**Background**

A maker of switchgear and network cabinets needs a flush swing-handle lock with a key for its sheet-steel doors. The cabinets stand along narrow aisles, where projecting handles are knocked and catch on clothing. Fitters open the doors with one gloved hand.

**Goals**

- With the lock shut and the key out, nothing stands more than 12 mm off the door's outer face. At rest the grip lies within 1 mm of its surround.
- Raising the grip takes 30 N at most. Raised, its free end leaves 20 mm or more of room for fingers.
- A quarter turn latches the door and draws it home from 2 mm off its seal.
- One product serves doors hinged left or right.
- At least 200 key codes; two keys per lock.
- 10,000 openings.
- 320 g or less with keys.
- Factory cost of 5 euros or less.

**Constraints**

- 100,000 locks a year.
- Door 1 to 3 mm thick. Cutout 108 × 25 mm, punched 0.2 to 0.5 mm over, corners R1.5 or less.
- The lock may cover 145 × 35 mm of the door's front and reach 48 mm behind its outer face.
- The frame's lip starts 41 mm to the side of the cutout's centreline and is 25 mm wide. With the door shut, its rear face lies 31.6 mm behind the door's outer face.
- Loads: 200 N pulling the shut door at the lip; 3 N m on the handle at either end of its turn; 0.5 N m on the key at either end of its turn; 100 N at the grip's end, whether prying it up when locked, forcing it further when raised, or pressing it down after the key was turned too early.
- Damp, dust and splashing water: IP54 at the door.
- Nothing that holds the lock can be undone from outside. With the door open, one spanner removes it.

## Design

**Raising a grip that has no room beside it**

The cutout is 25 mm wide. With walls of about 2 mm, the pocket for the grip can be about 21 mm wide. A finger recess beside the grip would take some 15 mm of that and leave a 6 mm handle, so fingers can't get under it. The grip has to come up by itself or be tipped up. A spring strong enough to throw it up on release would push on the lock's bolt all the time and load the key. I choose a rocker: the handle pivots near its round end, and a thumb on a sloping pad there lifts the long end.

The pivot pin lies 4.5 mm from the spindle's axis toward the grip and 8 mm below the face, right under the foot of the pad. The whole pad is then on the tail's side of the pin, and a push straight at the door still lifts the grip. The pad slopes at 36 degrees and peaks 5 mm above the face, which the 12 mm limit allows.

A 5 mm ball, sprung up from the spindle, presses on a round lobe under the pivot. With the handle flat, the lobe's centre leans 12 degrees to the tail's side, and the ball holds the handle down. After 12 degrees of lift the lobe is past centre and the ball drives the handle up to 45 degrees, where a heel lands on the spindle's head. The spring gives about 23 N (6.8 N/mm × 3.4 mm) at a lever of 1.75 mm, so 41 N mm. A thumb pushing straight at the door in the middle of the pad has 3.5 mm of lever and needs 12 N before friction. I estimate 21 N greased.

**Where the key goes**

A cylinder in the grip would need a cap about 17 mm across, which leaves 1.2 mm of metal each side in a 19.4 mm handle, and its weight would ride on the detent. I put it beyond the free end, 82 mm from the spindle. That makes the flange 130 mm long, within the 145.

Three code heights on four wafers give 81 codes; on five they give 243. The heights differ by 0.7 mm. The wafers have 0.25 mm of play in the 13 mm bore, so a key one step wrong still leaves 0.45 mm of interference. Where a shallowest cut lies next to another one or to a middle one, a ridge with 45-degree flanks would leave the key 6.95 mm wide or more. The wafers' windows are 6.8 mm, and only 70 of the 243 keys would go in. Those cuts are therefore joined straight, without a ridge, and no key is wider than 6.6 mm where it passes a wafer.

A sprung slam bolt would let people shut the door without the key, but a wire could push it back. I use a deadbolt. A peg 4 mm off the plug's axis moves it 4 mm both ways, and when locked the peg stands on dead centre behind it. The nose enters an eye in a hook under the grip by 2.4 mm. Prying with 100 N at the grip's end puts 100 × 66.5/59.5 = 112 N on the nose. At its tip that bends the 5.6 × 2.4 mm neck to 83 MPa, plus 8 in direct pull, against 220 for zinc.

**Spindle, stops and cam**

The handle turns the spindle through a fork, and the spindle's 10 mm square carries a stop plate, a spacer and the cam. The plate's window meets a lug on the housing after 90 degrees. Turned over, it gives the other hand. The cam is symmetrical, with both tip corners bent back 20 degrees, so it fits either hand too. The leading corner meets the lip 2.6 mm below the cam's flat and draws the door in.

At the lip, 200 N bends the cam at the washer's rim: 200 × 34 mm over 18.6 × 3.42²/6 = 36 mm³, or 188 MPa. Beside the square hole 9.7 mm of width is left, or 19 mm³, for about 80% of that moment: I estimate 290 MPa. That calls for S355 steel, at 355 MPa.

Forcing the raised grip with 100 N puts 100 × 66.5/10 = 665 N on the heel and about 730 N on the pin. A 4 mm pin bends to about 185 MPa; a 3 mm pin would see about 435. The pin's hole lies only 1.0 to 1.1 diameters from the edge of the handle's lug, because the ball's track and the round pocket take the rest. A web of R3 between lobe and heel backs it.

**Holding and sealing it in the door**

Screws through the flange would need extra holes and could be undone from outside. A U-shaped bracket behind the door straddles the body and pulls on a post with one M6 screw. At 1 N m on top of its locking patch's drag, the screw pulls about 830 N. The bracket bears straight on the inside of the door, so it takes 1 to 3 mm without loose shims.

A rubber gasket lies under the flange, with a bead that flattens from 1.5 to 1.1 mm. An O-ring in the spindle is squeezed from 1.5 to 1.25 mm, or 17%. The hook needs a hatch in the pocket's floor, so a curb 2.4 mm high stands round it, and a groove drains the bolt's room to the gap round the cylinder. A sprung steel shutter covers the keyway.

**What 100,000 a year and 5 euros choose**

Housing, handle, spindle, plug and bolt are zinc die castings. Aluminium would save more than half of their weight, but it needs the slower cold-chamber process and wears its dies sooner. With the plug's slots, the eye and the pockets cast nearly to size, zinc serves the price better, but it makes the lock too heavy. It asks for 1 degree of draft outside and about 1.5 on cores. Only bores, threads and the spindle's shank with its seal groove are machined.

The housing and handle are satin chromed. The spindle is nickel plated and greased so that zinc doesn't run on zinc for 10,000 openings. Plug and bolt are passivated. Cam and bracket come from progressive dies in S355. Stop plate and spacer are blanked from DC01. The rear cover backs the thrown bolt when the grip is pressed down on it with 100 N. I estimate 174 MPa there, and DC01 is only sure of 140, so the cover is blanked from HC340LA, which yields at 320 MPa or more and costs slightly more. All five are zinc plated. Wafers are brass blanks, and the keys are nickel-plated brass. The springs are coiled from stainless wire. Cap and shutter are 304 stainless, the gasket moulded EPDM. Pins, ball, O-ring, E-clip, screws, washers and key ring are bought.

**Assembly**

Shutter, spring and pin go into the plug's head, and the cap is crimped over them. Wafer springs and wafers follow, the slots' edges are staked, and the key goes in. The plug enters the housing from the front and takes its E-clip behind. The bolt goes over the peg, and the cover is staked in. The spindle gets O-ring, spring, ball, handle and pin, and passes through its boss from the front. Then come gasket, stop plate, spacer, cam and its screw, tightened with the handle flat, then the bracket, and last the spare key and the key ring.

**Check against the brief**

- Projection: met, 10.1 mm at the pad. Grip level with its surround: met, 0 mm nominal and within 0.5 mm with the spindle's end float.
- Room under the raised end: met, 23 mm below the hook.
- Raising force: to be tested. I expect 21 N greased, but 34 N if the grease is gone, which would miss. The detent spring must be made about an eighth softer, unless the grease is shown to last.
- Drawing in: met, 2.6 mm, or 2.2 with the spindle's end float forward. Lip: met, the cam reaches 18 mm behind it. Either hand: met.
- Codes: met, 243, with keys of 6.6 mm at most in windows of 6.8. Two keys: met.
- 10,000 openings: to be tested.
- Mass: missed, 415 g against 320. The zinc castings are the cause. The housing, about 30 cm³, must be cast in an aluminium alloy ductile enough to stake, with more draft and the parts in its pocket slimmed to suit, which saves 30 × (6.7 − 2.7) = 120 g and leaves 295 g. What that adds to the price has to be worked out, and the staked rim tried. The model doesn't yet have the aluminium housing, and it can't be released without it.
- Cost: not costed. Hot-chamber zinc, blanked plates and staked joints serve it, but the lock has to be priced with the aluminium housing before release.
- Cutout and doors of 1 to 3 mm: met. Front: met, 130 × 31 mm. Depth: met, 42.8 mm to the cam screw's head.
- 200 N on the door: met, about 290 of 355 MPa beside the cam's hole. 3 N m: met; the stop lug takes 294 N at 27 MPa in shear and about 100 under the plate's edge, of 220 for zinc. For the aluminium housing the lug has to be worked out again. 0.5 N m on the key: met, 49 of 220 MPa on the plug's stop.
- 100 N prying: met, 91 of 220 MPa in the bolt. 100 N on the raised grip: I estimate 100 MPa in the handle; to be tested with the short edge at its pin. The spindle's ears, with only 1.7 mm of zinc round the pin, are still to be worked out.
- 100 N pressed onto the thrown bolt: to be tested. I estimate 174 of 320 MPa in the rear cover, but it must be tested in the aluminium housing, whose staked rim holds it.
- IP54: to be tested. The staked cover has no seal of its own, and must get one if dust or water passes its rim.
- Fixings: met. Both screws are behind the door and have 8 mm hexagons.

Other weak spots: the bracket may reach 330 of 355 MPa at 1 N m, so that torque must not be exceeded. As 8% more would reach yield, a thicker bracket or a lower torque must be worked out before release. The raised handle clears the housing by only about 0.3 mm as it turns, and the tolerances there have yet to be added up. The screws are not captive, and the stop plate and spacer come loose with the cam. The staked cover means the cylinder can't be changed in service.

design.py (build123d, millimetres) builds the pieces and their assembly, and ends with product, the parts list, where each made piece names the folder of its shop programs. Its other words: bodies: what moves as one, the first standing still; joins: how the copies of a body hold; joints: a tree, each at 0 in the pose drawn; after: joints that move first; holds_by: the pair that keeps a setting, or hand, or load; stops: copies that meet at the end of a range; loops: pins that close a linkage; followers: pushed along until they touch; springs: their two ends; order: each copy with the way it comes from, and how far; show: about six seconds of the product at work; stands: false if it is held, hung or bolted down; mounted: what a wall, door or bench holds; comes_out: pulls right out; slack: loose by nature, but captive; along: threaded on before the wire is fixed; part_of: the larger machine; in_place: wound, tied or threaded where it sits; yearly: how many are made in a year; spec: the ratings, loads, sizes and flows of such a product; turn: leaves its place by turning; aside: pushed off its place meanwhile; tools: tool points with their payload. Part 1 of 2:

FILE: design.py
"""Flush push-up cabinet lock: a key frees the handle, a push lifts it, a quarter turn swings the cam."""
from math import acos, atan2, cos, degrees, hypot, radians, sin, tan

from build123d import *


# Housing. Heights count from the back of the flange; the spindle stands at +AXIS_Y, the plug at -AXIS_Y.
FLANGE_L, FLANGE_W, FLANGE_R, FACE, CROWN = 130, 31, 11, 4, 150
AXIS_Y, BODY_W, OVAL_RUN = 41, 25, 13
SPIGOT_L, SPIGOT_R, SPIGOT_Z = 108, 1.5, -3.5  # fits the door's cutout
TROUGH_Z, REAR_Z, BOSS_Z = -9, -28.2, -28.5
DRAFT, CORE_DRAFT, ROOT_R = 1, 1.5, 0.4
RIM_R, CAP_GAP = 0.5, 0.4
FLOOR_Z, POST_D = -7, 12
WELL_W, WELL_R, HATCH_Y, HATCH_L, CURB_T, CURB_H = 13.4, 9, -23.5, 5.8, 1.2, 2.4
DRAIN_W, DRAIN_R = 3, 8.2
STAKE_L, STAKE_PITCH, STAKE_DENT, STAKE_REACH = 4, 8, 0.5, 0.8
COVER_T, COVER_R, COVER_Z = 1.21, 10.6, -25.8  # it backs the bolt when the handle is pressed on the thrown nose

# Handle, from the spindle's axis. The pivot lies deep and toward the grip, so that the whole pad is on the tail's side of it.
HANDLE_R, HANDLE_L, GAP, TAIL_R = 9.7, 71, 0.6, 9.8
PAD_Y, PAD_SLOPE, CREASE_R, EDGE_R = -4.5, 36, 2, 0.4
PIVOT_Y, PIVOT_Z, LIFT, TURN = -4.5, -4, 45, 90
WALL, PLATE_Z, SKIRT, SKIRT_LEAD = 1.7, 1.5, 4, 10
NECK_R, NECK_Z, NECK_SLOPE = 10, 4.4, 12  # the raised handle's room over the pocket's rim
BELLY = [(-35, FACE), (-14, -2), (-8.7, -2), (-8.4, 0)]  # the neck's underside
LUG_W, WEB_R, PIN_D, PIN_L, KNURL_L = 6.9, 3, 4, 12, 1.8
HOOK_Y, HOOK_W, HOOK_T, HOOK_Z, HOOK_LEAD = -64, 11.6, 3.4, -17.6, 2.2
EYE_W, EYE_H, EYE_PLAY = 7.8, 4.8, 0.6

# Spindle, and the detent under the pivot: a ball on a round lobe of the handle's lug.
HEAD_D, HEAD_Z, SEAT_Z, EAR_R, FORK_W, FORK_Z = 19.4, -11, -13, 3.7, 12.2, -10.3
CORE_W, CORE_L, CORE_DEPTH = 10.5, 4.6, 7.3
BORE_D, SHANK_D, END_FLOAT = 16, 15.94, 0.4  # greased
GROOVE_D, GROOVE_W, GROOVE_Z, CORD = 13.5, 2, -22.5, 1.5  # O-ring 13.5 x 1.5
SQUARE, SQUARE_HOLE, SQUARE_R = 10, 10.2, 1.5  # the trade's 10 mm cam square
DETENT_D, DETENT_BORE, DETENT_DEPTH = 5, 5.1, 9.4  # greased
LOBE_OFFSET, LOBE_R, LOBE_ANGLE, TRACK_DEPTH = 4.2, 1.5, 12, 0.4
STOP_T, STOP_D, SPACER_D = 1.9, 23, 22
STOP_R, STOP_AT, STOP_ARC, STOP_HOLE = 8.6, 270, 24, 10.15

# Cam, bracket, gasket, screws.
CAM_T, CAM_L, CAM_W, CAM_NECK, CAM_NECK_W, CAM_SHOULDER = 3.42, 59, 21, 10, 17.5, 19
LEAD_L, LEAD_W, LEAD_ANGLE, LEAD_R, K_FACTOR = 18, 9.5, 20, 2.8, 0.38
BRACKET_T, BRACKET_L, BRACKET_W, BRACKET_Y, BRACKET_Z = 1.52, 39, 30.6, 7.5, -18
NOTCH_L, NOTCH_H, NOTCH_PITCH = 5, 2.5, 23
GASKET_T, GASKET_LAND, BEAD_W = 1.5, 1.1, 1  # the door flattens the bead along the rim, and then bears on the land
DOOR_T, BRACKET_BITE = 1, 0.2  # the thinnest door, and how far it springs the bracket; the screw takes 1 N m
THREAD, TAP_DRILL, CLEAR_D, CAM_SCREW, BRACKET_SCREW = 6, 5, 6.6, 14, 16  # ISO M6
CAM_TAP, POST_TAP, TAP_ROOM = 13, 14, 1.6
WASHER_D, WASHER_T, WAVE_D, WAVE_T, SCREW_FLANGE, SCREW_HEAD = 14, 1.5, 12, 0.5, 13.6, 5.8

# Cylinder, drawn unlocked with the key in.
CAP_D, CAP_T, CAP_R, SLOT_L, SLOT_W = 17, 0.38, 1.5, 8.6, 2.6
CRIMP_Z, CRIMP, COLLAR_Z, DENT, DENT_R, DENT_Z = 0.3, 0.5, -0.8, 0.4, 1, 1.4
PLUG_BORE, PLUG_D, SLEEVE_Z, SLEEVE_R = 13, 12.8, -19.5, 9.2  # greased
STUD_W, STUD_H, WARD_L, WARD_W = 9, 1.3, 16.2, 6.6
CLIP_D, CLIP_T, CLIP_GROOVE, CLIP_EDGE, CLIP_FLOAT, TAIL_D = 8, 1, 1.05, 1.8, 0.3, 11.4  # DIN 6799 8
PEG_D, THROW, PEG_Z, PEG_PLAY = 3, 4, -25.1, 0.1
CODE, CODE_TOP, CODE_STEP = (2, 3, 1, 3, 2), 3.1, 0.7
WAFER_T, WAFER_W, WAFER_Z, WAFER_PITCH, WAFER_SLOT = 1.21, 5.6, -3.2, 2.8, 1.4
WAFER_D, KEY_LEAN = 12.75, 0.1  # the springs lean the key on the keyway's back, which centres the wafers
WINDOW_L, WINDOW_W, TAB_X, TAB_W, TAB_Y, NEST_Y, NEST_X = 6.8, 2.2, -1.3, 1.5, 4.6, 3.9, 2.6
STEP_X, STEP_DEPTH, KEEPER_X = -3, 0.5, -5  # a step in each wafer's edge, and the staked lug that catches it
SHUTTER_T, SHUTTER_W, SHUTTER_L, SHUTTER_CURL, SHUTTER_END, SHUTTER_DEPTH = 0.3, 9, 3.8, 260, 0.35, 5
HINGE_Y, HINGE_D, HINGE_L, GAP_W, GAP_L = 2.3, 1, 12, 2.8, 1.05  # the shutter's pin, and the gap for its spring

# Bolt, from the plug's axis; greased.
CHANNEL_R, BOLT_PLAY, BOLT_Z = 9.3, 0.2, -25.6
BOLT_REAR, BOLT_STEP, BOLT_FRONT = -4.5, 8.6, 11.7
NOSE_W, NOSE_H, NOSE_RAKE, NOSE_Y, NOSE_Z = 5.6, 3.6, 0.8, 15, -14.6

# Key, from its shoulder on the cap.
KEY_T, BLADE_W, BLADE_L, TIP_X = 1.9, 7, 22.3, -0.8
BOW = [(5.5, 0), (6, 7), (9, 9), (11, 24), (0, 29)]
BOW_HOLE_W, BOW_HOLE_Z, BOW_HOLE_H = 22, 21.3, 5
FLUTE_X, FLUTE_W, FLUTE_DEPTH, FLUTE_END = -1.2, 1.6, 0.6, 1.5
RING_D, RING_WIRE = 20, 1.1

# Worked out from the sizes above.
POCKET_R = HANDLE_R + GAP
OVAL_Y = OVAL_RUN / 2 - AXIS_Y
PAD = Plane(Location((0, PAD_Y, FACE), (PAD_SLOPE, 0, 0)))
PIVOT = Axis((0, PIVOT_Y, PIVOT_Z), (1, 0, 0))
LOBE_LEAN = LOBE_OFFSET * sin(radians(LOBE_ANGLE))
LOBE = Vector(PIVOT_Y + LOBE_LEAN, PIVOT_Z - LOBE_OFFSET * cos(radians(LOBE_ANGLE)))
DETENT_Z = LOBE.Y - ((LOBE_R + DETENT_D / 2) ** 2 - LOBE_LEAN ** 2) ** 0.5
SPRING_TOP = DETENT_Z - 1.85  # the ball sinks into the spring's end
SPRING_FOOT = FORK_Z - DETENT_DEPTH - 0.1
HEAD_TOP = FACE - CAP_T
SHOULDER_Z = BOSS_Z - END_FLOAT
CAM_Z = SHOULDER_Z - 2 * STOP_T
SQUARE_L = 2 * STOP_T + CAM_T - 0.5  # short of the stack, so that the screw clamps it
CLIP_Z = SLEEVE_Z - CLIP_FLOAT - CLIP_T
TAIL_Z = CLIP_Z - CLIP_EDGE
POST_Z = BRACKET_Z + BRACKET_T  # the bracket seats on the post with the thinnest door
BRACKET_H = BRACKET_BITE - GASKET_LAND - DOOR_T - BRACKET_Z
KNUCKLE_R = HINGE_D / 2 + 0.05 + SHUTTER_T
HINGE_Z = HEAD_TOP - KNUCKLE_R - 0.05
SHUTTER_SWING = degrees(atan2(KNUCKLE_R, SHUTTER_L) + acos((HINGE_Y - KEY_T / 2) / hypot(KNUCKLE_R, SHUTTER_L)))  # its edge lies on the key
NOSE_BACK, NOSE_FOOT, NOSE_THROAT = SLEEVE_R + 0.3, BOLT_FRONT + 0.2, BOLT_FRONT + 0.5
BOLT_TOP, BOLT_ROOF = TAIL_Z - BOLT_PLAY, SLEEVE_Z - BOLT_PLAY
BOLT_MID = (BOLT_Z + BOLT_TOP) / 2
WAFER_ZS = [WAFER_Z - i * WAFER_PITCH for i in range(len(CODE))]
CUTS = {depth: CODE_TOP - (depth - 1) * CODE_STEP for depth in CODE}
LEAD_BEND = radians(LEAD_ANGLE) * (LEAD_R + K_FACTOR * CAM_T)
LEAD_LINE = Vector(LEAD_L - CAM_L, CAM_W / 2), Vector(-CAM_L, CAM_W / 2 - LEAD_W)
# Springs: wire, outside diameter, active coils, free length, fitted length
DETENT_SPRING = (0.7, 4.8, 4.5, 9.3, SPRING_TOP - SPRING_FOOT)
WAFER_SPRING = (0.2, 1.9, 8, 6.5, NEST_X - TAB_X)
# The shutter's torsion spring
COIL_WIRE, COIL_R, COIL_TURNS, COIL_PITCH, COIL_PRELOAD, WALL_LEG, FLAP_LEG = 0.2, 0.7, 8, 0.25, 30, 3, 1.5
COIL_ANGLE = 360 * COIL_TURNS + 105 + SHUTTER_SWING
COIL_L = COIL_PITCH * COIL_ANGLE / 360
BASE = (Align.CENTER, Align.CENTER, Align.MIN)


def up(z):
    return Plane.XY.offset(z)


def down(z):
    """A sketch plane at height z that extrudes to the rear; y stays y."""
    return Plane((0, 0, z), x_dir=(-1, 0, 0), z_dir=(0, 0, -1))


def level(builder, z):
    """The largest flat face at height z."""
    return builder.faces().filter_by(Plane.XY).filter_by_position(Axis.Z, z - 0.01, z + 0.01).sort_by(SortBy.AREA)[-1]


def polar(r, angle):
    return Vector(r * cos(radians(angle)), r * sin(radians(angle)))


def sector(inner, outer, start, arc):
    with BuildSketch(mode=Mode.PRIVATE) as ring:
        with BuildLine():
            rim = CenterArc((0, 0), outer, start, arc)
            hub = CenterArc((0, 0), inner, start, arc)
            Line(rim @ 0, hub @ 0)
            Line(rim @ 1, hub @ 1)
        make_face()
    return Plane.XY * Face(ring.face().outer_wire())


def handle_outline(radius, length):
    """Round about the spindle at one end, an arc about it at the other."""
    with BuildSketch(mode=Mode.PRIVATE) as outline:
        with BuildLine():
            tail = CenterArc((0, 0), radius, 0, 180)
            corner = -(length ** 2 - radius ** 2) ** 0.5
            end = ThreePointArc((-radius, corner), (0, -length), (radius, corner))
            Line(tail @ 1, end @ 0)
            Line(end @ 1, tail @ 0)
        make_face()
        fillet(outline.vertices().group_by(Axis.Y)[0], 0.8)
    return outline.sketch


def blind_hole(d, depth, tapped=0):
    """A drilled hole along +z with the drill's point; its thread is drawn at the major diameter."""
    with BuildPart(mode=Mode.PRIVATE) as hole:
        Cylinder(d / 2, depth, align=BASE)
        with Locations((0, 0, depth)):
            Cone(d / 2, 0, d / 2 / tan(radians(59)), align=BASE)
        if tapped:
            Cylinder(THREAD / 2, tapped, align=BASE)
    return hole.part


def housing_casting():
    with BuildPart() as housing:
        # Crowned flange
        with BuildSketch():
            RectangleRounded(FLANGE_W, FLANGE_L, FLANGE_R)
        extrude(amount=FACE + 1, taper=3)
        with BuildSketch(Plane.XZ), Locations((0, FACE - CROWN)):
            Circle(CROWN)
        extrude(amount=FLANGE_L, both=True, mode=Mode.INTERSECT)
        fillet(housing.faces().sort_by(Axis.Z)[-1].edges(), 2)
        # Spigot, trough and screw post
        with BuildSketch(down(0)):
            RectangleRounded(BODY_W, SPIGOT_L, SPIGOT_R)
        extrude(amount=-SPIGOT_Z, taper=DRAFT)
        fillet(level(housing, 0).inner_wires()[0].edges(), ROOT_R)
        with BuildSketch(down(SPIGOT_Z)):
            SlotCenterToCenter(2 * AXIS_Y, BODY_W + 2 * SPIGOT_Z * tan(radians(DRAFT)), rotation=90)
        extrude(amount=SPIGOT_Z - TROUGH_Z, taper=DRAFT)
        with BuildSketch(down(TROUGH_Z)), Locations((0, BRACKET_Y)):
            Circle(POST_D / 2)
        extrude(amount=TROUGH_Z - POST_Z, taper=CORE_DRAFT)
        fillet(level(housing, TROUGH_Z).inner_wires()[0].edges(), 2 * ROOT_R)
        # Pocket with a rounded rim and the post's head as the handle's rest, and room for the cap
        with BuildSketch(down(FACE)), Locations((0, AXIS_Y)):
            add(handle_outline(POCKET_R, HANDLE_L + GAP))
        extrude(amount=FACE - FLOOR_Z, taper=CORE_DRAFT, mode=Mode.SUBTRACT)
        fillet(housing.faces().sort_by(Axis.Z)[-1].inner_wires()[0].edges(), RIM_R)
        with Locations((0, -AXIS_Y, COLLAR_Z)):
            Cone(CAP_D / 2 + CAP_GAP - 0.13, CAP_D / 2 + CAP_GAP, FACE - COLLAR_Z, align=BASE, mode=Mode.SUBTRACT)
        with Locations((0, BRACKET_Y, FLOOR_Z)):
            Cone(POST_D / 2 - 0.5, POST_D / 2 - 0.8, PLATE_Z - FLOOR_Z, align=BASE)
        # A curb round the hook's hatch leads water past it, to the pocket's end and out at the front
        with BuildSketch(up(FLOOR_Z)), Locations((0, HATCH_Y)):
            RectangleRounded(WELL_W + 2 * CURB_T, HATCH_L + 2 * CURB_T, 2)
        extrude(amount=CURB_H, taper=CORE_DRAFT)
        fillet(level(housing, FLOOR_Z).edges(), ROOT_R)
        # Oval boss for the lock, round boss for the spindle
        boss_d = BODY_W + 2 * TROUGH_Z * tan(radians(DRAFT))
        with BuildSketch(down(TROUGH_Z)), Locations((0, OVAL_Y)):
            SlotCenterToCenter(OVAL_RUN, boss_d, rotation=90)
        extrude(amount=TROUGH_Z - REAR_Z, taper=DRAFT)
        with BuildSketch(down(TROUGH_Z)), Locations((0, AXIS_Y)):
            Circle(boss_d / 2)
        extrude(amount=TROUGH_Z - BOSS_Z, taper=DRAFT)
        with BuildSketch(down(BOSS_Z)), Locations((0, AXIS_Y)):  # lug for the stop plate
            add(sector(STOP_R + 0.3, STOP_D / 2, STOP_AT - STOP_ARC / 2, STOP_ARC))
        extrude(amount=STOP_T - 0.1, taper=CORE_DRAFT)
        with BuildSketch(down(FACE)), Locations((0, AXIS_Y)):  # the pocket's round end goes on down to the spindle's seat
            Circle(POCKET_R)
        extrude(amount=FACE - SEAT_Z, taper=CORE_DRAFT, mode=Mode.SUBTRACT)
        with Locations((0, AXIS_Y, SEAT_Z - 1.2)):  # lead-in for the O-ring
            Cone(BORE_D / 2 - 0.1, BORE_D / 2 + 0.45, 1.2, align=BASE, mode=Mode.SUBTRACT)
        # Recess for the plug's stud, and grooves for the wafers at both ends of the key's turn
        with BuildSketch(down(COLLAR_Z)), Locations((0, -AXIS_Y)):
            Circle(CAP_D / 2 - 0.4)
            with Locations((STUD_W / 2 + 0.05, -STUD_W / 2 - 0.05)):
                Rectangle(CAP_D, CAP_D, align=(Align.MAX, Align.MIN), mode=Mode.INTERSECT)
        extrude(amount=STUD_H + 0.2, taper=CORE_DRAFT, mode=Mode.SUBTRACT)
        for angle in (0, 90):
            with BuildSketch(down(COLLAR_Z)), Locations((0, -AXIS_Y)):
                RectangleRounded(WARD_L, WARD_W, 0.6, rotation=angle)
            extrude(amount=COLLAR_Z - WAFER_ZS[-1] + 1.5, taper=DRAFT, mode=Mode.SUBTRACT)
        # Drain: on an upright door it falls from the bottom of the bolt's room to the gap round the cap
        with BuildSketch(up(SLEEVE_Z)), Locations((0, -AXIS_Y - DRAIN_R)):
            RectangleRounded(DRAIN_W, DRAIN_W, 0.6, align=(Align.CENTER, Align.MIN))
        extrude(amount=COLLAR_Z - SLEEVE_Z, taper=-DRAFT, mode=Mode.SUBTRACT)
        # From the rear: the cover's seat, the bolt's channel, and a well for nose and hook that leaves the channel a roof
        with BuildSketch(up(REAR_Z)), Locations((0, OVAL_Y)):
            SlotCenterToCenter(OVAL_RUN, 2 * COVER_R + 0.4, rotation=90)
        extrude(amount=COVER_Z - REAR_Z, taper=2.5, mode=Mode.SUBTRACT)
        with BuildSketch(up(COVER_Z)):
            with Locations((0, OVAL_Y)):
                SlotCenterToCenter(OVAL_RUN, 2 * CHANNEL_R, rotation=90)
            with Locations((0, -AXIS_Y - DRAIN_R - 0.1)):
                Rectangle(BODY_W, BODY_W, align=(Align.CENTER, Align.MAX), mode=Mode.SUBTRACT)
        extrude(amount=SLEEVE_Z - COVER_Z, taper=CORE_DRAFT, mode=Mode.SUBTRACT)
        with BuildSketch(up(SLEEVE_Z)) as well:
            with Locations((0, OVAL_Y)):
                SlotCenterToCenter(OVAL_RUN, 2 * WELL_R, rotation=90)
            with Locations((0, SLEEVE_R - AXIS_Y)):
                Rectangle(WELL_W, BODY_W, align=(Align.CENTER, Align.MIN), mode=Mode.INTERSECT)
            fillet(well.vertices().filter_by(lambda v: abs(v.X) > WELL_W / 2 - 0.1), 1)
        extrude(amount=TROUGH_Z - SLEEVE_Z, taper=CORE_DRAFT, mode=Mode.SUBTRACT)
        with BuildSketch(down(FLOOR_Z + CURB_H)), Locations((0, HATCH_Y)):
            RectangleRounded(WELL_W, HATCH_L, 0.8)
        extrude(amount=FLOOR_Z + CURB_H - TROUGH_Z, taper=CORE_DRAFT, mode=Mode.SUBTRACT)
    return housing.part


def make_housing(staked=True):
    with BuildPart() as housing:
        add(housing_casting())
        with Locations((0, AXIS_Y, BOSS_Z)):
            Cylinder(BORE_D / 2, SEAT_Z - BOSS_Z, align=BASE, mode=Mode.SUBTRACT)
        with Locations((0, -AXIS_Y, SLEEVE_Z)):
            Cylinder(PLUG_BORE / 2, COLLAR_Z - SLEEVE_Z, align=BASE, mode=Mode.SUBTRACT)
        with Locations((0, BRACKET_Y, POST_Z)):
            add(blind_hole(TAP_DRILL, POST_TAP + TAP_ROOM, POST_TAP), mode=Mode.SUBTRACT)
        if staked:  # the rim is dented in four places and flows over the cover
            with Locations((0, OVAL_Y, REAR_Z)), GridLocations(2 * COVER_R + 1, STAKE_PITCH, 2, 2):
                Box(3, STAKE_L, STAKE_DENT, align=BASE, mode=Mode.SUBTRACT)
            with Locations((0, OVAL_Y, REAR_Z + STAKE_DENT)), GridLocations(2 * COVER_R, STAKE_PITCH, 2, 2):
                Box(2 * STAKE_REACH, STAKE_L, COVER_Z - COVER_T - REAR_Z - STAKE_DENT, align=BASE)
    return housing.part


def tail_room():
    """What the tail must leave free, to rock and to turn in the pocket's round end."""
    with BuildPart(mode=Mode.PRIVATE) as room:
        with BuildSketch(up(PIVOT_Z)) as wall:
            Rectangle(40, 25, align=(Align.CENTER, Align.MIN))
            Circle(TAIL_R, mode=Mode.SUBTRACT)
        revolve(axis=PIVOT, revolution_arc=LIFT)
        extrude(wall.sketch.rotate(PIVOT, LIFT), amount=20)
    return room.part


def neck_room():
    """What neck and lug must leave free, to swing over the pocket's rim and along its wall when the handle is raised."""
    with BuildPart(mode=Mode.PRIVATE) as room:
        with BuildSketch(Plane.XZ):
            corner = Vector(NECK_R, NECK_Z)
            foot = NECK_R - (NECK_Z - FORK_Z) * tan(radians(CORE_DRAFT))
            Polygon(corner, (foot, FORK_Z), (30, FORK_Z), corner + polar(20, NECK_SLOPE), align=None)
        revolve(axis=-Axis.Z, revolution_arc=180)
    return room.part.rotate(PIVOT, LIFT)


def lobe_line(radius, before, after=0):
    """Round the lobe from the grip's side to the tail's, with straight runs before and after."""
    with BuildLine(mode=Mode.PRIVATE) as line:
        arc = CenterArc(LOBE, radius, -120, 115)
        Line(arc @ 0 - (arc % 0) * before, arc @ 0)
        if after:
            Line(arc @ 1, arc @ 1 + (arc % 1) * after)
    return line.line


def handle_lug():
    """Its lobe has a hollow track that hugs the ball; its heel lands on the spindle's head and ends the lift."""
    heel = [Vector(PIVOT_Y, PIVOT_Z) + Vector(reach, HEAD_Z - PIVOT_Z).rotate(Axis.Z, LIFT) for reach in (5, 11)]
    with BuildPart(mode=Mode.PRIVATE) as lug:
        with BuildSketch(Plane.YZ) as side:
            with BuildLine():
                flanks = lobe_line(LOBE_R + TRACK_DEPTH, 10.9, 2.9)
                add(flanks)
                start, end = flanks.vertices().sort_by(Axis.X)[0], flanks.vertices().sort_by(Axis.X)[-1]
                Polyline(end, *heel, (heel[1].X, 1), (2, 8), (PAD_Y, FACE - 1), (start.X, 1), start)
            make_face()
            fillet(side.vertices().sort_by_distance(end)[0], WEB_R)  # a web between lobe and heel backs the pin's hole
        extrude(amount=LUG_W, both=True)
        with BuildSketch(down(PIVOT_Z + 15)):
            Rectangle(LUG_W + 30 * tan(radians(DRAFT)), 50)
        extrude(amount=25, taper=DRAFT, mode=Mode.INTERSECT)
        track_r = DETENT_D / 2 + 0.1
        path = Plane.YZ * Wire(lobe_line(LOBE_R + track_r, 1.5).edges())
        with BuildSketch(Plane(path @ 0, x_dir=(1, 0, 0), z_dir=path % 0)):
            Circle(track_r)
        sweep(path=path, mode=Mode.SUBTRACT)
        with Locations(Plane(path @ 1, x_dir=(1, 0, 0), z_dir=path % 1)):  # the track ends round, just past the raised handle's ball
            Sphere(track_r, arc_size1=0, align=BASE, mode=Mode.SUBTRACT)
    return lug.part

def handle_casting():
    with BuildPart() as crown:
        # Crowned face, sloping pad and tail
        with BuildSketch(Plane.XZ), Locations((0, FACE - CROWN)):
            Circle(CROWN)
        extrude(amount=HANDLE_L + 1, both=True)
        with BuildSketch(PAD):
            Rectangle(30, 40)
        extrude(amount=-20)
        fillet(crown.edges().filter_by(GeomType.ELLIPSE).sort_by(Axis.Y)[0], CREASE_R)
        with BuildSketch():
            add(handle_outline(HANDLE_R, HANDLE_L))
        extrude(amount=12, taper=DRAFT, mode=Mode.INTERSECT)
        add(tail_room(), mode=Mode.SUBTRACT)
        fillet(crown.edges().filter_by(lambda e: abs(e.center().X) > HANDLE_R - 0.2 and e.center().Y > PAD_Y + 1 and e.center().Z > 0.05), 4)
        fillet(crown.edges().filter_by(lambda e: min(v.Z for v in e.vertices()) > FACE - 1 and hypot(e.center().X, e.center().Y - PAD_Y) > CREASE_R), EDGE_R)
    with BuildPart() as hollow:
        with BuildSketch(up(-SKIRT)):
            add(handle_outline(HANDLE_R - WALL, HANDLE_L - WALL))
        extrude(amount=SKIRT + PLATE_Z, taper=3)
        fillet(level(hollow, PLATE_Z).edges(), ROOT_R)
        with BuildSketch(Plane.YZ):
            Polygon((-2 * HANDLE_L, FACE), *BELLY, (20, 0), (20, -20), (-2 * HANDLE_L, -20), align=None)
        extrude(amount=HANDLE_R, both=True, mode=Mode.INTERSECT)
    with BuildPart() as dome:
        Sphere(HANDLE_R - 3, rotation=(0, 90, 0))
        split(bisect_by=PAD.offset(-WALL), keep=Keep.BOTTOM)
    with BuildPart() as handle:
        # The skirt narrows downward and leads the handle into its pocket
        with BuildSketch(down(0)):
            add(handle_outline(HANDLE_R, HANDLE_L))
        extrude(amount=SKIRT, taper=SKIRT_LEAD)
        with BuildSketch(Plane.YZ):
            Polygon(BELLY[-1], (BELLY[-2][0] - 0.6, -SKIRT - 2), (20, -20), (20, 0), align=None)
        extrude(amount=2 * HANDLE_R, both=True, mode=Mode.SUBTRACT)
        add(crown.part)
        add([hollow.part, dome.part], mode=Mode.SUBTRACT)
        add(handle_lug())
        add(neck_room(), mode=Mode.SUBTRACT)
        # Hook with an eye for the bolt
        with BuildSketch(down(PLATE_Z)), Locations((0, HOOK_Y)):
            RectangleRounded(HOOK_W, HOOK_T, 0.8)
        extrude(amount=PLATE_Z - HOOK_Z, taper=DRAFT)
        fillet(level(handle, PLATE_Z).inner_wires()[0].edges(), ROOT_R)
        with Locations((0, HOOK_Y - HOOK_T / 2, HOOK_Z)):
            Box(2 * HOOK_W, HOOK_LEAD, HOOK_LEAD, rotation=(45, 0, 0), mode=Mode.SUBTRACT)
        with Locations((0, HOOK_Y, HOOK_Z)), GridLocations(HOOK_W, 0, 2, 1):  # its corners lead it into the hatch
            Box(HOOK_LEAD, 2 * HOOK_T, HOOK_LEAD, rotation=(0, 45, 0), mode=Mode.SUBTRACT)
        add(eye(HOOK_T + 2), mode=Mode.SUBTRACT)
    return handle.part


def eye(length):
    """The hook's window, which widens toward the handle's free end."""
    with BuildPart(mode=Mode.PRIVATE) as window:
        grow = 2 * length * tan(radians(CORE_DRAFT))
        with BuildSketch(Plane((0, HOOK_Y + HOOK_T / 2 - length, NOSE_Z - EYE_PLAY + EYE_H / 2), x_dir=(1, 0, 0), z_dir=(0, 1, 0))):
            RectangleRounded(EYE_W + grow, EYE_H + grow, 0.5 + grow / 2)
        extrude(amount=length, taper=CORE_DRAFT)
    return window.part


def make_handle():
    with BuildPart() as handle:
        add(handle_casting())
        with Locations(PIVOT.position):
            Cylinder(PIN_D / 2 + 0.05, FORK_W, rotation=(0, 90, 0), mode=Mode.SUBTRACT)
    return handle.part


def spindle_casting(shank_d, draft=0):
    top, drop = PIVOT_Z + EAR_R + 1, PIVOT_Z - HEAD_Z
    with BuildPart() as spindle:
        # Fork, within the head's circle
        with BuildSketch(Plane.YZ), Locations((PIVOT_Y, PIVOT_Z)):
            Circle(EAR_R)
            flank = polar(EAR_R, 2 * DRAFT)
            foot = flank.X + (flank.Y + drop) * tan(radians(2 * DRAFT))
            Polygon((-foot, -drop), (foot, -drop), flank, (-flank.X, flank.Y), align=None)
        extrude(amount=FORK_W, both=True)
        with BuildSketch(up(HEAD_Z)):
            Rectangle(FORK_W + 2 * drop * tan(radians(DRAFT)), 2 * HEAD_D)
        extrude(amount=top - HEAD_Z, taper=DRAFT, mode=Mode.INTERSECT)
        with BuildSketch(up(HEAD_Z)):
            Circle(HEAD_D / 2)
        extrude(amount=top - HEAD_Z, taper=0.6, mode=Mode.INTERSECT)
        with BuildSketch(down(top)):
            Rectangle(LUG_W + 0.55, HEAD_D)
        extrude(amount=top - FORK_Z, taper=DRAFT, mode=Mode.SUBTRACT)
        # Head, shank and square
        with BuildSketch(down(HEAD_Z)):
            Circle(HEAD_D / 2)
        extrude(amount=HEAD_Z - SEAT_Z, taper=DRAFT)
        with BuildSketch(down(SEAT_Z)):
            Circle(shank_d / 2)
        extrude(amount=SEAT_Z - SHOULDER_Z, taper=draft)
        with BuildSketch(down(SHOULDER_Z)):
            RectangleRounded(SQUARE, SQUARE, SQUARE_R)
        extrude(amount=SQUARE_L, taper=0.6)
        with BuildSketch(down(HEAD_Z)):  # cored out beside the ball's bore
            RectangleRounded(CORE_W, CORE_L, 2, align=(Align.CENTER, Align.MIN))
        extrude(amount=CORE_DEPTH, taper=2, mode=Mode.SUBTRACT)
        fillet(level(spindle, HEAD_Z - CORE_DEPTH).edges(), ROOT_R)
    return spindle.part


def make_spindle():
    with BuildPart() as spindle:
        add(spindle_casting(SHANK_D))
        shank = spindle.edges().filter_by(GeomType.CIRCLE).filter_by(lambda e: abs(e.radius - SHANK_D / 2) < 0.01).sort_by(Axis.Z)
        fillet(shank[-1], 0.4)
        chamfer(shank[0], 0.3)
        with BuildSketch(up(GROOVE_Z)):
            Circle(BORE_D / 2)
            Circle(GROOVE_D / 2, mode=Mode.SUBTRACT)
        extrude(amount=GROOVE_W / 2, both=True, mode=Mode.SUBTRACT)
        with Locations((0, 0, SHOULDER_Z - SQUARE_L)):
            add(blind_hole(TAP_DRILL, CAM_TAP + TAP_ROOM, CAM_TAP), mode=Mode.SUBTRACT)
        with Locations(down(FORK_Z)), Locations((0, PIVOT_Y)):
            add(blind_hole(DETENT_BORE, DETENT_DEPTH), mode=Mode.SUBTRACT)
        with Locations(PIVOT.position):  # the pin is pressed in flush, and its knurl bites in that ear
            Cylinder(PIN_D / 2, HEAD_D, rotation=(0, 90, 0), mode=Mode.SUBTRACT)
    return spindle.part


def make_stop_plate():
    """A slip fit on the square; clamped with the handle lying flat, it stops the handle over its pocket."""
    with BuildPart() as plate:
        with BuildSketch() as blank:
            Circle(STOP_D / 2)
            add(sector(STOP_R, STOP_D, STOP_AT - TURN - STOP_ARC / 2, TURN + STOP_ARC), mode=Mode.SUBTRACT)
            fillet(blank.vertices().filter_by(lambda v: hypot(v.X, v.Y) > STOP_D / 2 - 0.1), 0.5)
            RectangleRounded(STOP_HOLE, STOP_HOLE, SQUARE_R, mode=Mode.SUBTRACT)
        extrude(amount=STOP_T)
    return plate.part


def make_spacer():
    with BuildPart() as spacer:
        with BuildSketch():
            Circle(SPACER_D / 2)
            RectangleRounded(SQUARE_HOLE, SQUARE_HOLE, SQUARE_R, mode=Mode.SUBTRACT)
        extrude(amount=STOP_T)
    return spacer.part


def cam_blank():
    with BuildSketch() as blank:
        side = [polar(CAM_W / 2, 105), (-CAM_NECK, CAM_NECK_W / 2), (-CAM_SHOULDER, CAM_W / 2), (-CAM_L, CAM_W / 2)]
        Polygon(*side, *[(x, -y) for x, y, *_ in reversed(side)], align=None)
        fillet(blank.vertices().group_by(Axis.X)[0], 3)
        fillet(blank.vertices().filter_by_position(Axis.X, -CAM_SHOULDER, -CAM_NECK), 10)
        Circle(CAM_W / 2)
        RectangleRounded(SQUARE_HOLE, SQUARE_HOLE, SQUARE_R, mode=Mode.SUBTRACT)
    return blank.sketch


def make_cam():
    """A flat tongue; both corners of its tip are bent back, to lead in behind the frame of a door of either hand."""
    along = (LEAD_LINE[1] - LEAD_LINE[0]).normalized()
    line = Plane(LEAD_LINE[0], x_dir=along, z_dir=(along.Y, -along.X, 0))
    start = line.offset(-LEAD_BEND / 2)
    hinge = Axis(start.origin - (0, 0, CAM_T + LEAD_R), -along)

    def bent(shape, share):
        return shape.translate(line.z_dir * -LEAD_BEND * share).rotate(hinge, -LEAD_ANGLE * share)

    half = extrude(split(cam_blank(), Plane.XZ, Keep.BOTTOM), amount=CAM_T, dir=(0, 0, -1))
    with BuildPart() as cam:
        loft([bent(section(half, start.offset(LEAD_BEND * share), mode=Mode.PRIVATE).face(), share) for share in (0, 0.5, 1)])
        add(split(half, start, Keep.BOTTOM, mode=Mode.PRIVATE))
        add(bent(split(half, start.offset(LEAD_BEND), mode=Mode.PRIVATE), 1))
        mirror(about=Plane.XZ)
    return cam.part


def make_bracket():
    with BuildPart() as bracket:
        with BuildSketch(Plane.XZ):
            RectangleRounded(BRACKET_W, 3 * BRACKET_H, 2 * BRACKET_T, align=(Align.CENTER, Align.MIN))
            offset(amount=-BRACKET_T, mode=Mode.SUBTRACT)
        extrude(amount=BRACKET_L, both=True)
        with BuildSketch(Plane.YZ):
            add(bracket_side(BRACKET_H))
        extrude(amount=BRACKET_W, both=True, mode=Mode.INTERSECT)
        Hole(CLEAR_D / 2)
    return bracket.part


def bracket_side(reach):
    """A notched leg, out to reach on both sides of the middle."""
    with BuildSketch() as side:
        RectangleRounded(BRACKET_L, 2 * reach, 1.5)
        with GridLocations(NOTCH_PITCH, 2 * reach, 2, 2):
            RectangleRounded(NOTCH_L, 2 * NOTCH_H, 0.8, mode=Mode.SUBTRACT)
    return side.sketch


def make_gasket():
    with BuildPart() as gasket:
        with BuildSketch(down(0)):
            RectangleRounded(FLANGE_W, FLANGE_L, FLANGE_R)
            RectangleRounded(BODY_W, SPIGOT_L, SPIGOT_R, mode=Mode.SUBTRACT)
        extrude(amount=GASKET_T)
        with BuildSketch(up(-GASKET_T)):
            RectangleRounded(FLANGE_W - 2 * BEAD_W, FLANGE_L - 2 * BEAD_W, FLANGE_R - BEAD_W)
        extrude(amount=GASKET_T - GASKET_LAND, taper=30, mode=Mode.SUBTRACT)
    return gasket.part


def make_cover():
    with BuildPart() as cover:
        with BuildSketch():
            SlotCenterToCenter(OVAL_RUN, 2 * COVER_R, rotation=90)
        extrude(amount=COVER_T)
    return cover.part


def keyway():
    """The key's way through the plug, with the ward that runs in the key's flute, and the shutter's room above it."""
    with BuildPart() as way:
        with BuildSketch(up(HEAD_TOP)), Locations((KEY_LEAN, 0)):
            RectangleRounded(BLADE_W + 0.65, KEY_T + 1.1, 0.3)
        with BuildSketch(up(HEAD_TOP - BLADE_L)), Locations((KEY_LEAN, 0)):
            RectangleRounded(BLADE_W + 0.2, KEY_T + 0.25, 0.3)
        loft()
        with BuildSketch(up(HEAD_TOP - BLADE_L)), Locations((FLUTE_X, FLUTE_DEPTH - 0.15 - KEY_T / 2)):
            Rectangle(FLUTE_W - 0.3, 3, align=(Align.CENTER, Align.MAX))
        extrude(amount=BLADE_L, taper=DRAFT, mode=Mode.SUBTRACT)
        front, rear = HINGE_Y - SHUTTER_L - 0.35, HINGE_Y + KNUCKLE_R + 0.1
        with BuildSketch(down(HEAD_TOP)), Locations((0, front)):
            RectangleRounded(SHUTTER_W + 0.7, rear - front, 0.3, align=(Align.CENTER, Align.MIN))
        extrude(amount=SHUTTER_DEPTH, taper=2)
        with BuildSketch(down(HEAD_TOP)), Locations((0, HINGE_Y)):
            Rectangle(HINGE_L + 0.3, HINGE_D + 0.15)
        extrude(amount=HEAD_TOP - HINGE_Z + HINGE_D / 2, taper=2)
    return way.part


def dents(radius):
    """Two dents in the cap's skirt key it to the plug."""
    with BuildPart(mode=Mode.PRIVATE) as balls:
        with Locations((0, 0, DENT_Z)), PolarLocations(CAP_D / 2 + DENT_R - DENT, 2, rotate=False):
            Sphere(radius, rotation=(90, 0, 0))
    return balls.part


def make_plug(staked=True):
    head_r, neck_r = CAP_D / 2 - CAP_T, CAP_D / 2 - CAP_T - CRIMP
    groove = CLIP_Z + CLIP_GROOVE
    with BuildPart() as stud:  # ends the key's turn in the housing's recess
        with BuildSketch(Plane.YZ), Locations((CAP_D / 2, COLLAR_Z)):
            Rectangle(CAP_D / 2 + 1, 2 * STUD_H)
        extrude(amount=STUD_W / 2, both=True, taper=DRAFT)
        Cylinder(neck_r, CAP_D, mode=Mode.INTERSECT)
    with BuildPart() as plug:
        with BuildSketch(Plane.XZ) as half:
            Polygon((0, HEAD_TOP), (head_r, HEAD_TOP), (head_r, CRIMP_Z), (neck_r, CRIMP_Z - CRIMP), (neck_r, COLLAR_Z), (PLUG_D / 2, COLLAR_Z),
                    (PLUG_D / 2, groove + 0.06), (CLIP_D / 2, groove), (CLIP_D / 2, CLIP_Z), (TAIL_D / 2, CLIP_Z - 0.035), (TAIL_D / 2, TAIL_Z), (0, TAIL_Z), align=None)
            fillet(half.vertices().sort_by_distance((head_r, HEAD_TOP))[0], CAP_R - CAP_T)
        revolve(axis=Axis.Z)
        add(stud.part)
        add(dents(DENT_R + CAP_T), mode=Mode.SUBTRACT)
        with Locations((-THROW, 0, PEG_Z)):  # locked, the peg stands on dead centre behind the bolt's nose
            Cylinder(PEG_D / 2, TAIL_Z - PEG_Z, align=BASE)
        for i, z in enumerate(WAFER_ZS):
            for way in (1, -1):  # each slot opens out from the middle
                with BuildSketch(Plane((way * PLUG_D / 2, 0, z), x_dir=(0, 1, 0), z_dir=(-way, 0, 0))):
                    Rectangle(WAFER_W + 0.35, WAFER_SLOT + 0.1)
                extrude(amount=PLUG_D / 2, taper=0.6, mode=Mode.SUBTRACT)
            side = (-1) ** i  # the springs' pockets alternate
            with BuildSketch(Plane((-PLUG_D / 2, side * NEST_Y, z), x_dir=(0, side, 0), z_dir=(1, 0, 0))):
                Circle(WAFER_SPRING[1] / 2 + 0.2)
                Rectangle(NEST_Y / 2, WAFER_SLOT + 0.1, align=(Align.MAX, Align.CENTER))
            extrude(amount=PLUG_D / 2 + NEST_X, taper=0.6, mode=Mode.SUBTRACT)
            if staked:  # the slot's edge is dented, and flows into the wafer's step
                with Locations((KEEPER_X, -side * WAFER_W / 2, z)):
                    Box(0.55, 2 * STEP_DEPTH - 0.2, WAFER_T, align=(Align.MAX, Align.CENTER, Align.CENTER))
                with Locations((KEEPER_X + 0.2, -side * (WAFER_W / 2 + 1), z)):
                    Box(2, 1.2, WAFER_T, align=(Align.MAX, Align.CENTER, Align.CENTER), mode=Mode.SUBTRACT)
        add(keyway(), mode=Mode.SUBTRACT)
    return plug.part


def cup(radius, top, corner, bottom, crimp=0, dent=0):
    """The solid that fills the cap's inside or outside; its rim may be turned in and its skirt dented."""
    with BuildPart() as solid:
        with BuildSketch(Plane.XZ) as half:
            knee = [(radius, bottom + crimp)] if crimp else []
            Polygon((0, top), (radius, top), *knee, (radius - crimp, bottom), (0, bottom), align=None)
            fillet(half.vertices().sort_by_distance((radius, top))[0], corner)
        revolve(axis=Axis.Z)
        if dent:
            add(dents(dent), mode=Mode.SUBTRACT)
    return solid.part


def make_cap(crimped=True):
    rim = CRIMP_Z - CRIMP - 0.1 * (not crimped)
    with BuildPart() as cap:
        add(cup(CAP_D / 2, FACE, CAP_R, rim, (CRIMP - 0.1) * crimped, DENT_R * crimped))
        add(cup(CAP_D / 2 - CAP_T, HEAD_TOP, CAP_R - CAP_T, rim, CRIMP * crimped, (DENT_R + CAP_T) * crimped), mode=Mode.SUBTRACT)
        with BuildSketch(up(HEAD_TOP)):
            RectangleRounded(SLOT_L, SLOT_W, 0.3)
        extrude(amount=CAP_T, mode=Mode.SUBTRACT)
    return cap.part


def make_wafer(depth):
    """Its spring presses the window's edge on the key's cut."""
    with BuildPart() as wafer:
        with BuildSketch() as blank:
            with Locations((KEY_LEAN, 0)):
                Circle(WAFER_D / 2)
            Rectangle(PLUG_D + 1, WAFER_W, mode=Mode.INTERSECT)
            with Locations((TAB_X, 0)):
                RectangleRounded(TAB_W, TAB_Y, 0.3, align=(Align.MAX, Align.MIN))
            with Locations((STEP_X, STEP_DEPTH - WAFER_W / 2)):
                Rectangle(WAFER_D, WAFER_W, align=Align.MAX, mode=Mode.SUBTRACT)
            with Locations((CUTS[depth], 0)):
                Rectangle(WINDOW_L, WINDOW_W, align=(Align.MAX, Align.CENTER), mode=Mode.SUBTRACT)
        extrude(amount=WAFER_T / 2, both=True)
    return wafer.part


def make_shutter():
    """A flap that lies flat under the cap's slot until the key swings it in; two knuckles curl round its pin, at the origin."""
    with BuildPart() as shutter:
        with BuildSketch(Plane.YZ):
            with BuildLine():
                blade = Line((-SHUTTER_L, KNUCKLE_R), (0, KNUCKLE_R))
                curl = JernArc(blade @ 1, blade % 1, KNUCKLE_R, -SHUTTER_CURL)
                PolarLine(curl @ 1, SHUTTER_END, -SHUTTER_CURL)
                offset(amount=SHUTTER_T, side=Side.RIGHT)
            make_face()
        extrude(amount=SHUTTER_W / 2, both=True)
        Box(GAP_W, 2 * GAP_L, 2 * GAP_L, mode=Mode.SUBTRACT)
    return shutter.part


def coil_legs():
    """Root and tip of the torsion spring's two legs: one on the wall of the shutter's room, one under the open shutter."""
    wall, flap = Vector(-COIL_L / 2, COIL_R, 0), Vector(COIL_L / 2, COIL_R, 0)
    return [(wall, wall - (0, 0, WALL_LEG)), tuple(p.rotate(Axis.X, COIL_ANGLE) for p in (flap, flap + (0, 0, FLAP_LEG)))]


def make_shutter_spring():
    # The coils are drawn as a tube
    with BuildPart() as spring:
        with BuildSketch(Plane.YZ):
            Circle(COIL_R + COIL_WIRE / 2 + 0.01)
            Circle(COIL_R - COIL_WIRE / 2 - 0.01, mode=Mode.SUBTRACT)
        extrude(amount=(COIL_L + COIL_WIRE) / 2 + 0.01, both=True)
        for root, tip in coil_legs():
            with Locations(Plane(root, z_dir=tip - root)):
                Cylinder(COIL_WIRE / 2, (tip - root).length, align=BASE)
    return spring.part


def make_bolt():
    """A deadbolt: the plug's peg drives it both ways by a cross slot. Its front step runs under the channel's roof, so that a pull on the nose cannot tip it."""
    half = CHANNEL_R - BOLT_PLAY
    with BuildPart() as bolt:
        with BuildSketch(up(BOLT_Z)) as plan:
            with Locations((0, OVAL_RUN / 2 + 0.3)):
                SlotCenterToCenter(OVAL_RUN, 2 * half, rotation=90)
            with Locations((0, BOLT_FRONT)):
                Rectangle(30, BOLT_FRONT - BOLT_REAR, align=(Align.CENTER, Align.MAX), mode=Mode.INTERSECT)
            fillet(plan.vertices().group_by(Axis.Y)[-1] + plan.vertices().group_by(Axis.Y)[0], 2)
        extrude(amount=BOLT_ROOF - BOLT_Z, taper=CORE_DRAFT)
        with BuildSketch(down(BOLT_ROOF)), Locations((0, BOLT_STEP)):  # room for the plug's tail and its clip
            Rectangle(30, 30, align=(Align.CENTER, Align.MAX))
        extrude(amount=BOLT_ROOF - BOLT_TOP, taper=CORE_DRAFT, mode=Mode.SUBTRACT)
        with BuildSketch(up(BOLT_Z)), Locations((-THROW / 2, 0)):
            SlotCenterToCenter(THROW + 1, PEG_D + 2 * PEG_PLAY)
        extrude(amount=BOLT_TOP - BOLT_Z, taper=-DRAFT, mode=Mode.SUBTRACT)
        add(bolt_nose())
    return bolt.part


def bolt_nose():
    rise = NOSE_Z - BOLT_Z
    with BuildPart() as nose:
        with BuildSketch(Plane.YZ):
            Polygon((NOSE_BACK, BOLT_Z), (NOSE_FOOT, BOLT_Z), (NOSE_THROAT, NOSE_Z), (NOSE_Y, NOSE_Z),
                    (NOSE_Y - NOSE_RAKE, NOSE_Z + NOSE_H), (NOSE_BACK + 0.4, NOSE_Z + NOSE_H), align=None)
        extrude(amount=NOSE_W, both=True)
        with BuildSketch(up(BOLT_Z)):
            Rectangle(NOSE_W + 2 * rise * tan(radians(DRAFT)), 40)
        extrude(amount=2 * rise, taper=DRAFT, mode=Mode.INTERSECT)
    return nose.part

def key_code():
    """What is cut from the blade's edge, from shoulder to tip: a flat for each wafer, with flanks at 45 degrees."""
    flat = WAFER_SLOT / 2
    cuts = [(CUTS[depth], z - FACE) for depth, z in zip(CODE, WAFER_ZS)]
    x, z = cuts[0]
    edge = [(BLADE_W / 2, z + flat + BLADE_W / 2 - x)]
    for (x, z), (x2, z2) in zip(cuts, cuts[1:] + [(TIP_X, -BLADE_L - flat)]):
        edge += [(x, z + flat), (x, z - flat)]
        rise = (x2 - x + z - z2 - 2 * flat) / 2
        if 0.1 < rise < z - z2 - 2 * flat - 0.1 and x + rise < CODE_TOP + 0.01:  # a higher ridge would jam in the wafers' windows
            edge.append((x + rise, z - flat - rise))
    with BuildSketch() as notch:
        Polygon(*edge, (x2, -BLADE_L), (x2, -BLADE_L - 0.5), (BLADE_W - 1.5, -BLADE_L - 0.5), (BLADE_W - 1.5, edge[0][1]), align=None)
    return notch.sketch


def key_hole():
    with BuildSketch() as hole:
        Polygon((-BOW_HOLE_W / 2, BOW_HOLE_Z), (BOW_HOLE_W / 2, BOW_HOLE_Z), (0, BOW_HOLE_Z + BOW_HOLE_H), align=None)
        fillet(hole.vertices(), 0.9)
    return hole.sketch


def key_blank():
    with BuildSketch() as blank:
        Polygon(*BOW, *[(-x, z) for x, z in reversed(BOW[:-1])], align=None)
        fillet(blank.vertices(), 1)
        Polygon((BLADE_W / 2, 0), (-BLADE_W / 2, 0), (-BLADE_W / 2, 1 - BLADE_L), (1 - BLADE_W / 2, -BLADE_L), (BLADE_W / 2, -BLADE_L), align=None)
        add(key_hole(), mode=Mode.SUBTRACT)
    return blank.sketch


def make_key():
    with BuildPart() as key:
        with BuildSketch(Plane.XZ):
            add(key_blank())
            add(key_code(), mode=Mode.SUBTRACT)
        extrude(amount=KEY_T / 2, both=True)
        with BuildSketch(Plane.XZ.offset(KEY_T / 2)), Locations((FLUTE_X, -BLADE_L / 2)):
            SlotCenterToCenter(BLADE_L + 2 * FLUTE_END, FLUTE_W, rotation=90)
        extrude(amount=-FLUTE_DEPTH, mode=Mode.SUBTRACT)
    return key.part


def make_spring(wire, outer, coils, free, fitted):
    # The coils are drawn as a tube
    with BuildPart() as spring:
        Cylinder(outer / 2, fitted, align=BASE)
        Hole(outer / 2 - wire)
    return spring.part


def make_screw(length):
    with BuildPart() as screw:
        Cylinder(THREAD / 2, length, align=(Align.CENTER, Align.CENTER, Align.MAX))
        Cone(SCREW_FLANGE / 2, SCREW_FLANGE / 2 - 0.5, 1.2, align=BASE)
        with BuildSketch():
            RegularPolygon(4, 6, major_radius=False)
        extrude(amount=SCREW_HEAD)
        with Locations((0, 0, SCREW_HEAD)):
            Cylinder(3.3, 0.8, mode=Mode.SUBTRACT)
        with BuildSketch(down(SCREW_HEAD)):
            Rectangle(5.4, 1.2)
            Rectangle(1.2, 5.4)
        extrude(amount=2.4, taper=8, mode=Mode.SUBTRACT)
    return screw.part


def make_washer(d, thickness):
    with BuildPart() as washer:
        Cylinder(d / 2, thickness, align=BASE)
        Hole(3.2)
    return washer.part


def make_pin():
    with BuildPart() as pin:
        Cylinder(PIN_D / 2, PIN_L, align=BASE)
        chamfer(pin.edges().group_by(Axis.Z)[0], 0.3)
        with Locations((0, 0, PIN_L - KNURL_L)):  # straight knurl, as a band at half its height
            Cylinder(PIN_D / 2 + 0.04, KNURL_L, align=BASE)
    return pin.part


def make_clip():
    with BuildPart() as clip:
        with BuildSketch():
            Circle(CLIP_D)
            Circle(CLIP_D / 2, mode=Mode.SUBTRACT)
            Rectangle(0.85 * CLIP_D, CLIP_D, align=(Align.CENTER, Align.MAX), mode=Mode.SUBTRACT)
        extrude(amount=CLIP_T)
    return clip.part


def make_ring():
    # The split ring's two turns are drawn closed
    with BuildPart() as ring:
        with BuildSketch(Plane.XZ), Locations((RING_D / 2 - RING_WIRE / 2, 0)), GridLocations(0, RING_WIRE - 0.2, 1, 2):
            Circle(RING_WIRE / 2)
        revolve(axis=Axis.Z)
    return ring.part


CAM_SEAT = CAM_Z - CAM_T
RISE = WASHER_T + WAVE_T + SCREW_HEAD - CAM_SEAT
RING_AT, RING_TILT = (7.4, -38.6, 19.2), (-44, 34, 0)
SPARE_AT, SPARE_TILT, SPARE_SWING = (24.7, -38.2, -8.5), (-15, -30, -105), 60
HINGE = Vector(0, HINGE_Y - AXIS_Y, HINGE_Z)
PIN_Y = AXIS_Y + PIVOT_Y
SCREWS = [(AXIS_Y, CAM_SEAT), (BRACKET_Y, BRACKET_Z)]
NESTS = [((-1) ** i * NEST_Y - AXIS_Y, z) for i, z in enumerate(WAFER_ZS)]


def at(x, y, z):
    return [x, y, z + RISE]


def place(x, y, z, turn=(0, 0, 0)):
    return Location(at(x, y, z), turn)


def wafers(depth):
    wafer = make_wafer(depth)
    return [place(0, -AXIS_Y, z, (180 * i, 0, 0)) * wafer for i, z in enumerate(WAFER_ZS) if CODE[i] == depth]


if __name__ == "__main__":
    key, washer, wave, wafer_spring = make_key(), make_washer(WASHER_D, WASHER_T), make_washer(WAVE_D, WAVE_T), make_spring(*WAFER_SPRING)
    assembly = Compound(children=[
        place(0, 0, 0) * make_housing(),  # Housing-1
        place(0, 0, 0) * make_gasket(),  # Gasket-1
        place(0, BRACKET_Y, BRACKET_Z) * make_bracket(),  # Bracket-1
        place(0, OVAL_Y, COVER_Z - COVER_T) * make_cover(),  # Cover-1
        place(0, AXIS_Y, 0) * make_handle(),  # Handle-1
        place(0, AXIS_Y, 0) * make_spindle(),  # Spindle-1
        place(FORK_W / 2 - PIN_L, PIN_Y, PIVOT_Z, (0, 90, 0)) * make_pin(),  # Pivot pin-1
        place(0, PIN_Y, DETENT_Z) * Sphere(DETENT_D / 2),  # Detent ball-1
        place(0, PIN_Y, SPRING_FOOT) * make_spring(*DETENT_SPRING),  # Detent spring-1
        place(0, AXIS_Y, GROOVE_Z) * Torus((GROOVE_D + CORD) / 2, CORD / 2),  # O-ring-1
        place(0, AXIS_Y, SHOULDER_Z - STOP_T) * make_stop_plate(),  # Stop plate-1
        place(0, AXIS_Y, CAM_Z) * make_spacer(),  # Spacer-1
        place(0, AXIS_Y, CAM_Z) * make_cam(),  # Cam-1
        *[place(0, y, z - WASHER_T) * washer for y, z in SCREWS],  # Washer
        *[place(0, y, z - WASHER_T - WAVE_T) * wave for y, z in SCREWS],  # Wave washer
        place(0, AXIS_Y, CAM_SEAT - WASHER_T - WAVE_T, (180, 0, 0)) * make_screw(CAM_SCREW),  # Cam screw-1
        place(0, BRACKET_Y, BRACKET_Z - WASHER_T - WAVE_T, (180, 0, 0)) * make_screw(BRACKET_SCREW),  # Bracket screw-1
        place(0, -AXIS_Y, 0) * make_plug(),  # Plug-1
        place(0, -AXIS_Y, 0) * make_cap(),  # Cap-1
        place(0, -AXIS_Y, CLIP_Z) * make_clip(),  # E-clip-1
        *wafers(1),  # Wafer A
        *wafers(2),  # Wafer B
        *wafers(3),  # Wafer C
        *[place(TAB_X, y, z, (0, 90, 0)) * wafer_spring for y, z in NESTS],  # Wafer spring
        place(*HINGE, (SHUTTER_SWING, 0, 0)) * make_shutter(),  # Shutter-1
        place(*HINGE) * make_shutter_spring(),  # Shutter spring-1
        place(*HINGE - (HINGE_L / 2, 0, 0), (0, 90, 0)) * Cylinder(HINGE_D / 2, HINGE_L, align=BASE),  # Shutter pin-1
        place(0, -AXIS_Y, 0) * make_bolt(),  # Bolt-1
        place(0, -AXIS_Y, FACE) * key,  # Key-1
        place(*SPARE_AT, SPARE_TILT) * key,  # Key-2
        place(*RING_AT, RING_TILT) * make_ring(),  # Key ring-1
    ])


def made(folder, material, finish, **more):
    return {"folder": folder, "material": material, "finish": finish, **more}


def screw(length):
    return {"bought": f"hexagon flange screw M6x{length}, small series, 8 across flats, cross recess, locking patch", "material": "steel", "finish": "zinc steel",
            "threads": [{"male": True, "d": THREAD, "pitch": 1, "from": [0, 0, 0], "to": [0, 0, -length]}]}


def tapped(y, z, depth):
    return [{"male": False, "d": THREAD, "pitch": 1, "from": [0, y, z], "to": [0, y, z + depth]}]


WAFERS = [f"Wafer {'ABC'[depth - 1]}-{CODE[:i + 1].count(depth)}" for i, depth in enumerate(CODE)]
WAFER_SPRINGS = [f"Wafer spring-{i + 1}" for i in range(len(CODE))]
WAFER_FALL = [(WARD_L - WAFER_D) / 2 + KEY_LEAN + (z - WAFER_T / 2 - COLLAR_Z) * tan(radians(DRAFT)) for z in WAFER_ZS]
TUMBLERS = [f"wafer {i + 1}" for i in range(len(CODE))]
UP, DOWN = [0, 0, 1], [0, 0, -1]

product = {
    "name": "Flush push-up cabinet handle lock",
    "yearly": 100000,
    "pieces": {
        "Housing": made("housing", "zinc", "satin chrome", set=True, threads=tapped(BRACKET_Y, POST_Z, POST_TAP)),
        "Handle": made("handle", "zinc", "satin chrome"),
        "Spindle": made("spindle", "zinc", "nickel", threads=tapped(0, SHOULDER_Z - SQUARE_L, CAM_TAP)),
        "Plug": made("plug", "zinc", "zinc", set=True),
        "Bolt": made("bolt", "zinc", "zinc"),
        "Cam": made("cam", "structural steel S355", "zinc steel"),
        "Bracket": made("bracket", "structural steel S355", "zinc steel"),
        "Stop plate": made("stop_plate", "steel DC01", "zinc steel"),
        "Spacer": made("spacer", "steel DC01", "zinc steel"),
        "Cover": made("cover", "steel HC340LA", "zinc steel"),
        "Gasket": made("gasket", "rubber EPDM", "black rubber"),
        "Cap": made("cap", "stainless steel 304", "#0a6c9e plastic", set=True),  # bare steel under the peel-off film that its strip is sold with
        "Shutter": made("shutter", "stainless steel 304", "stainless steel"),
        **{f"Wafer {code}": made(f"wafer_{code.lower()}", "brass C260", "brass") for code in "ABC"},
        "Key": made("key", "brass C260", "nickel"),
        "Detent spring": made("detent_spring", "stainless spring steel 301", "stainless steel"),
        "Wafer spring": made("wafer_spring", "stainless steel 304", "stainless steel"),
        "Shutter spring": made("shutter_spring", "stainless spring steel 301", "stainless steel", flexible=True),
        "Pivot pin": {"bought": f"pin {PIN_D}x{PIN_L}, knurled at one end", "material": "stainless steel 304", "finish": "stainless steel"},
        "Shutter pin": {"bought": f"ISO2338 {HINGE_D}x{HINGE_L}", "material": "stainless steel 304", "finish": "stainless steel"},
        "Detent ball": {"bought": f"BALL {DETENT_D}", "material": "stainless steel 420"},
        "O-ring": {"bought": f"ORING {GROOVE_D}x{CORD}"},
        "E-clip": {"bought": f"DIN6799 {CLIP_D}", "finish": "zinc steel"},
        "Washer": {"bought": f"plain washer 6.4x{WASHER_D}x{WASHER_T}", "material": "steel", "finish": "zinc steel"},
        "Wave washer": {"bought": "DIN137 M6", "finish": "zinc steel"},
        "Cam screw": screw(CAM_SCREW),
        "Bracket screw": screw(BRACKET_SCREW),
        "Key ring": {"bought": f"split key ring {RING_D} mm", "material": "spring steel", "finish": "nickel", "grams": 1},
    },
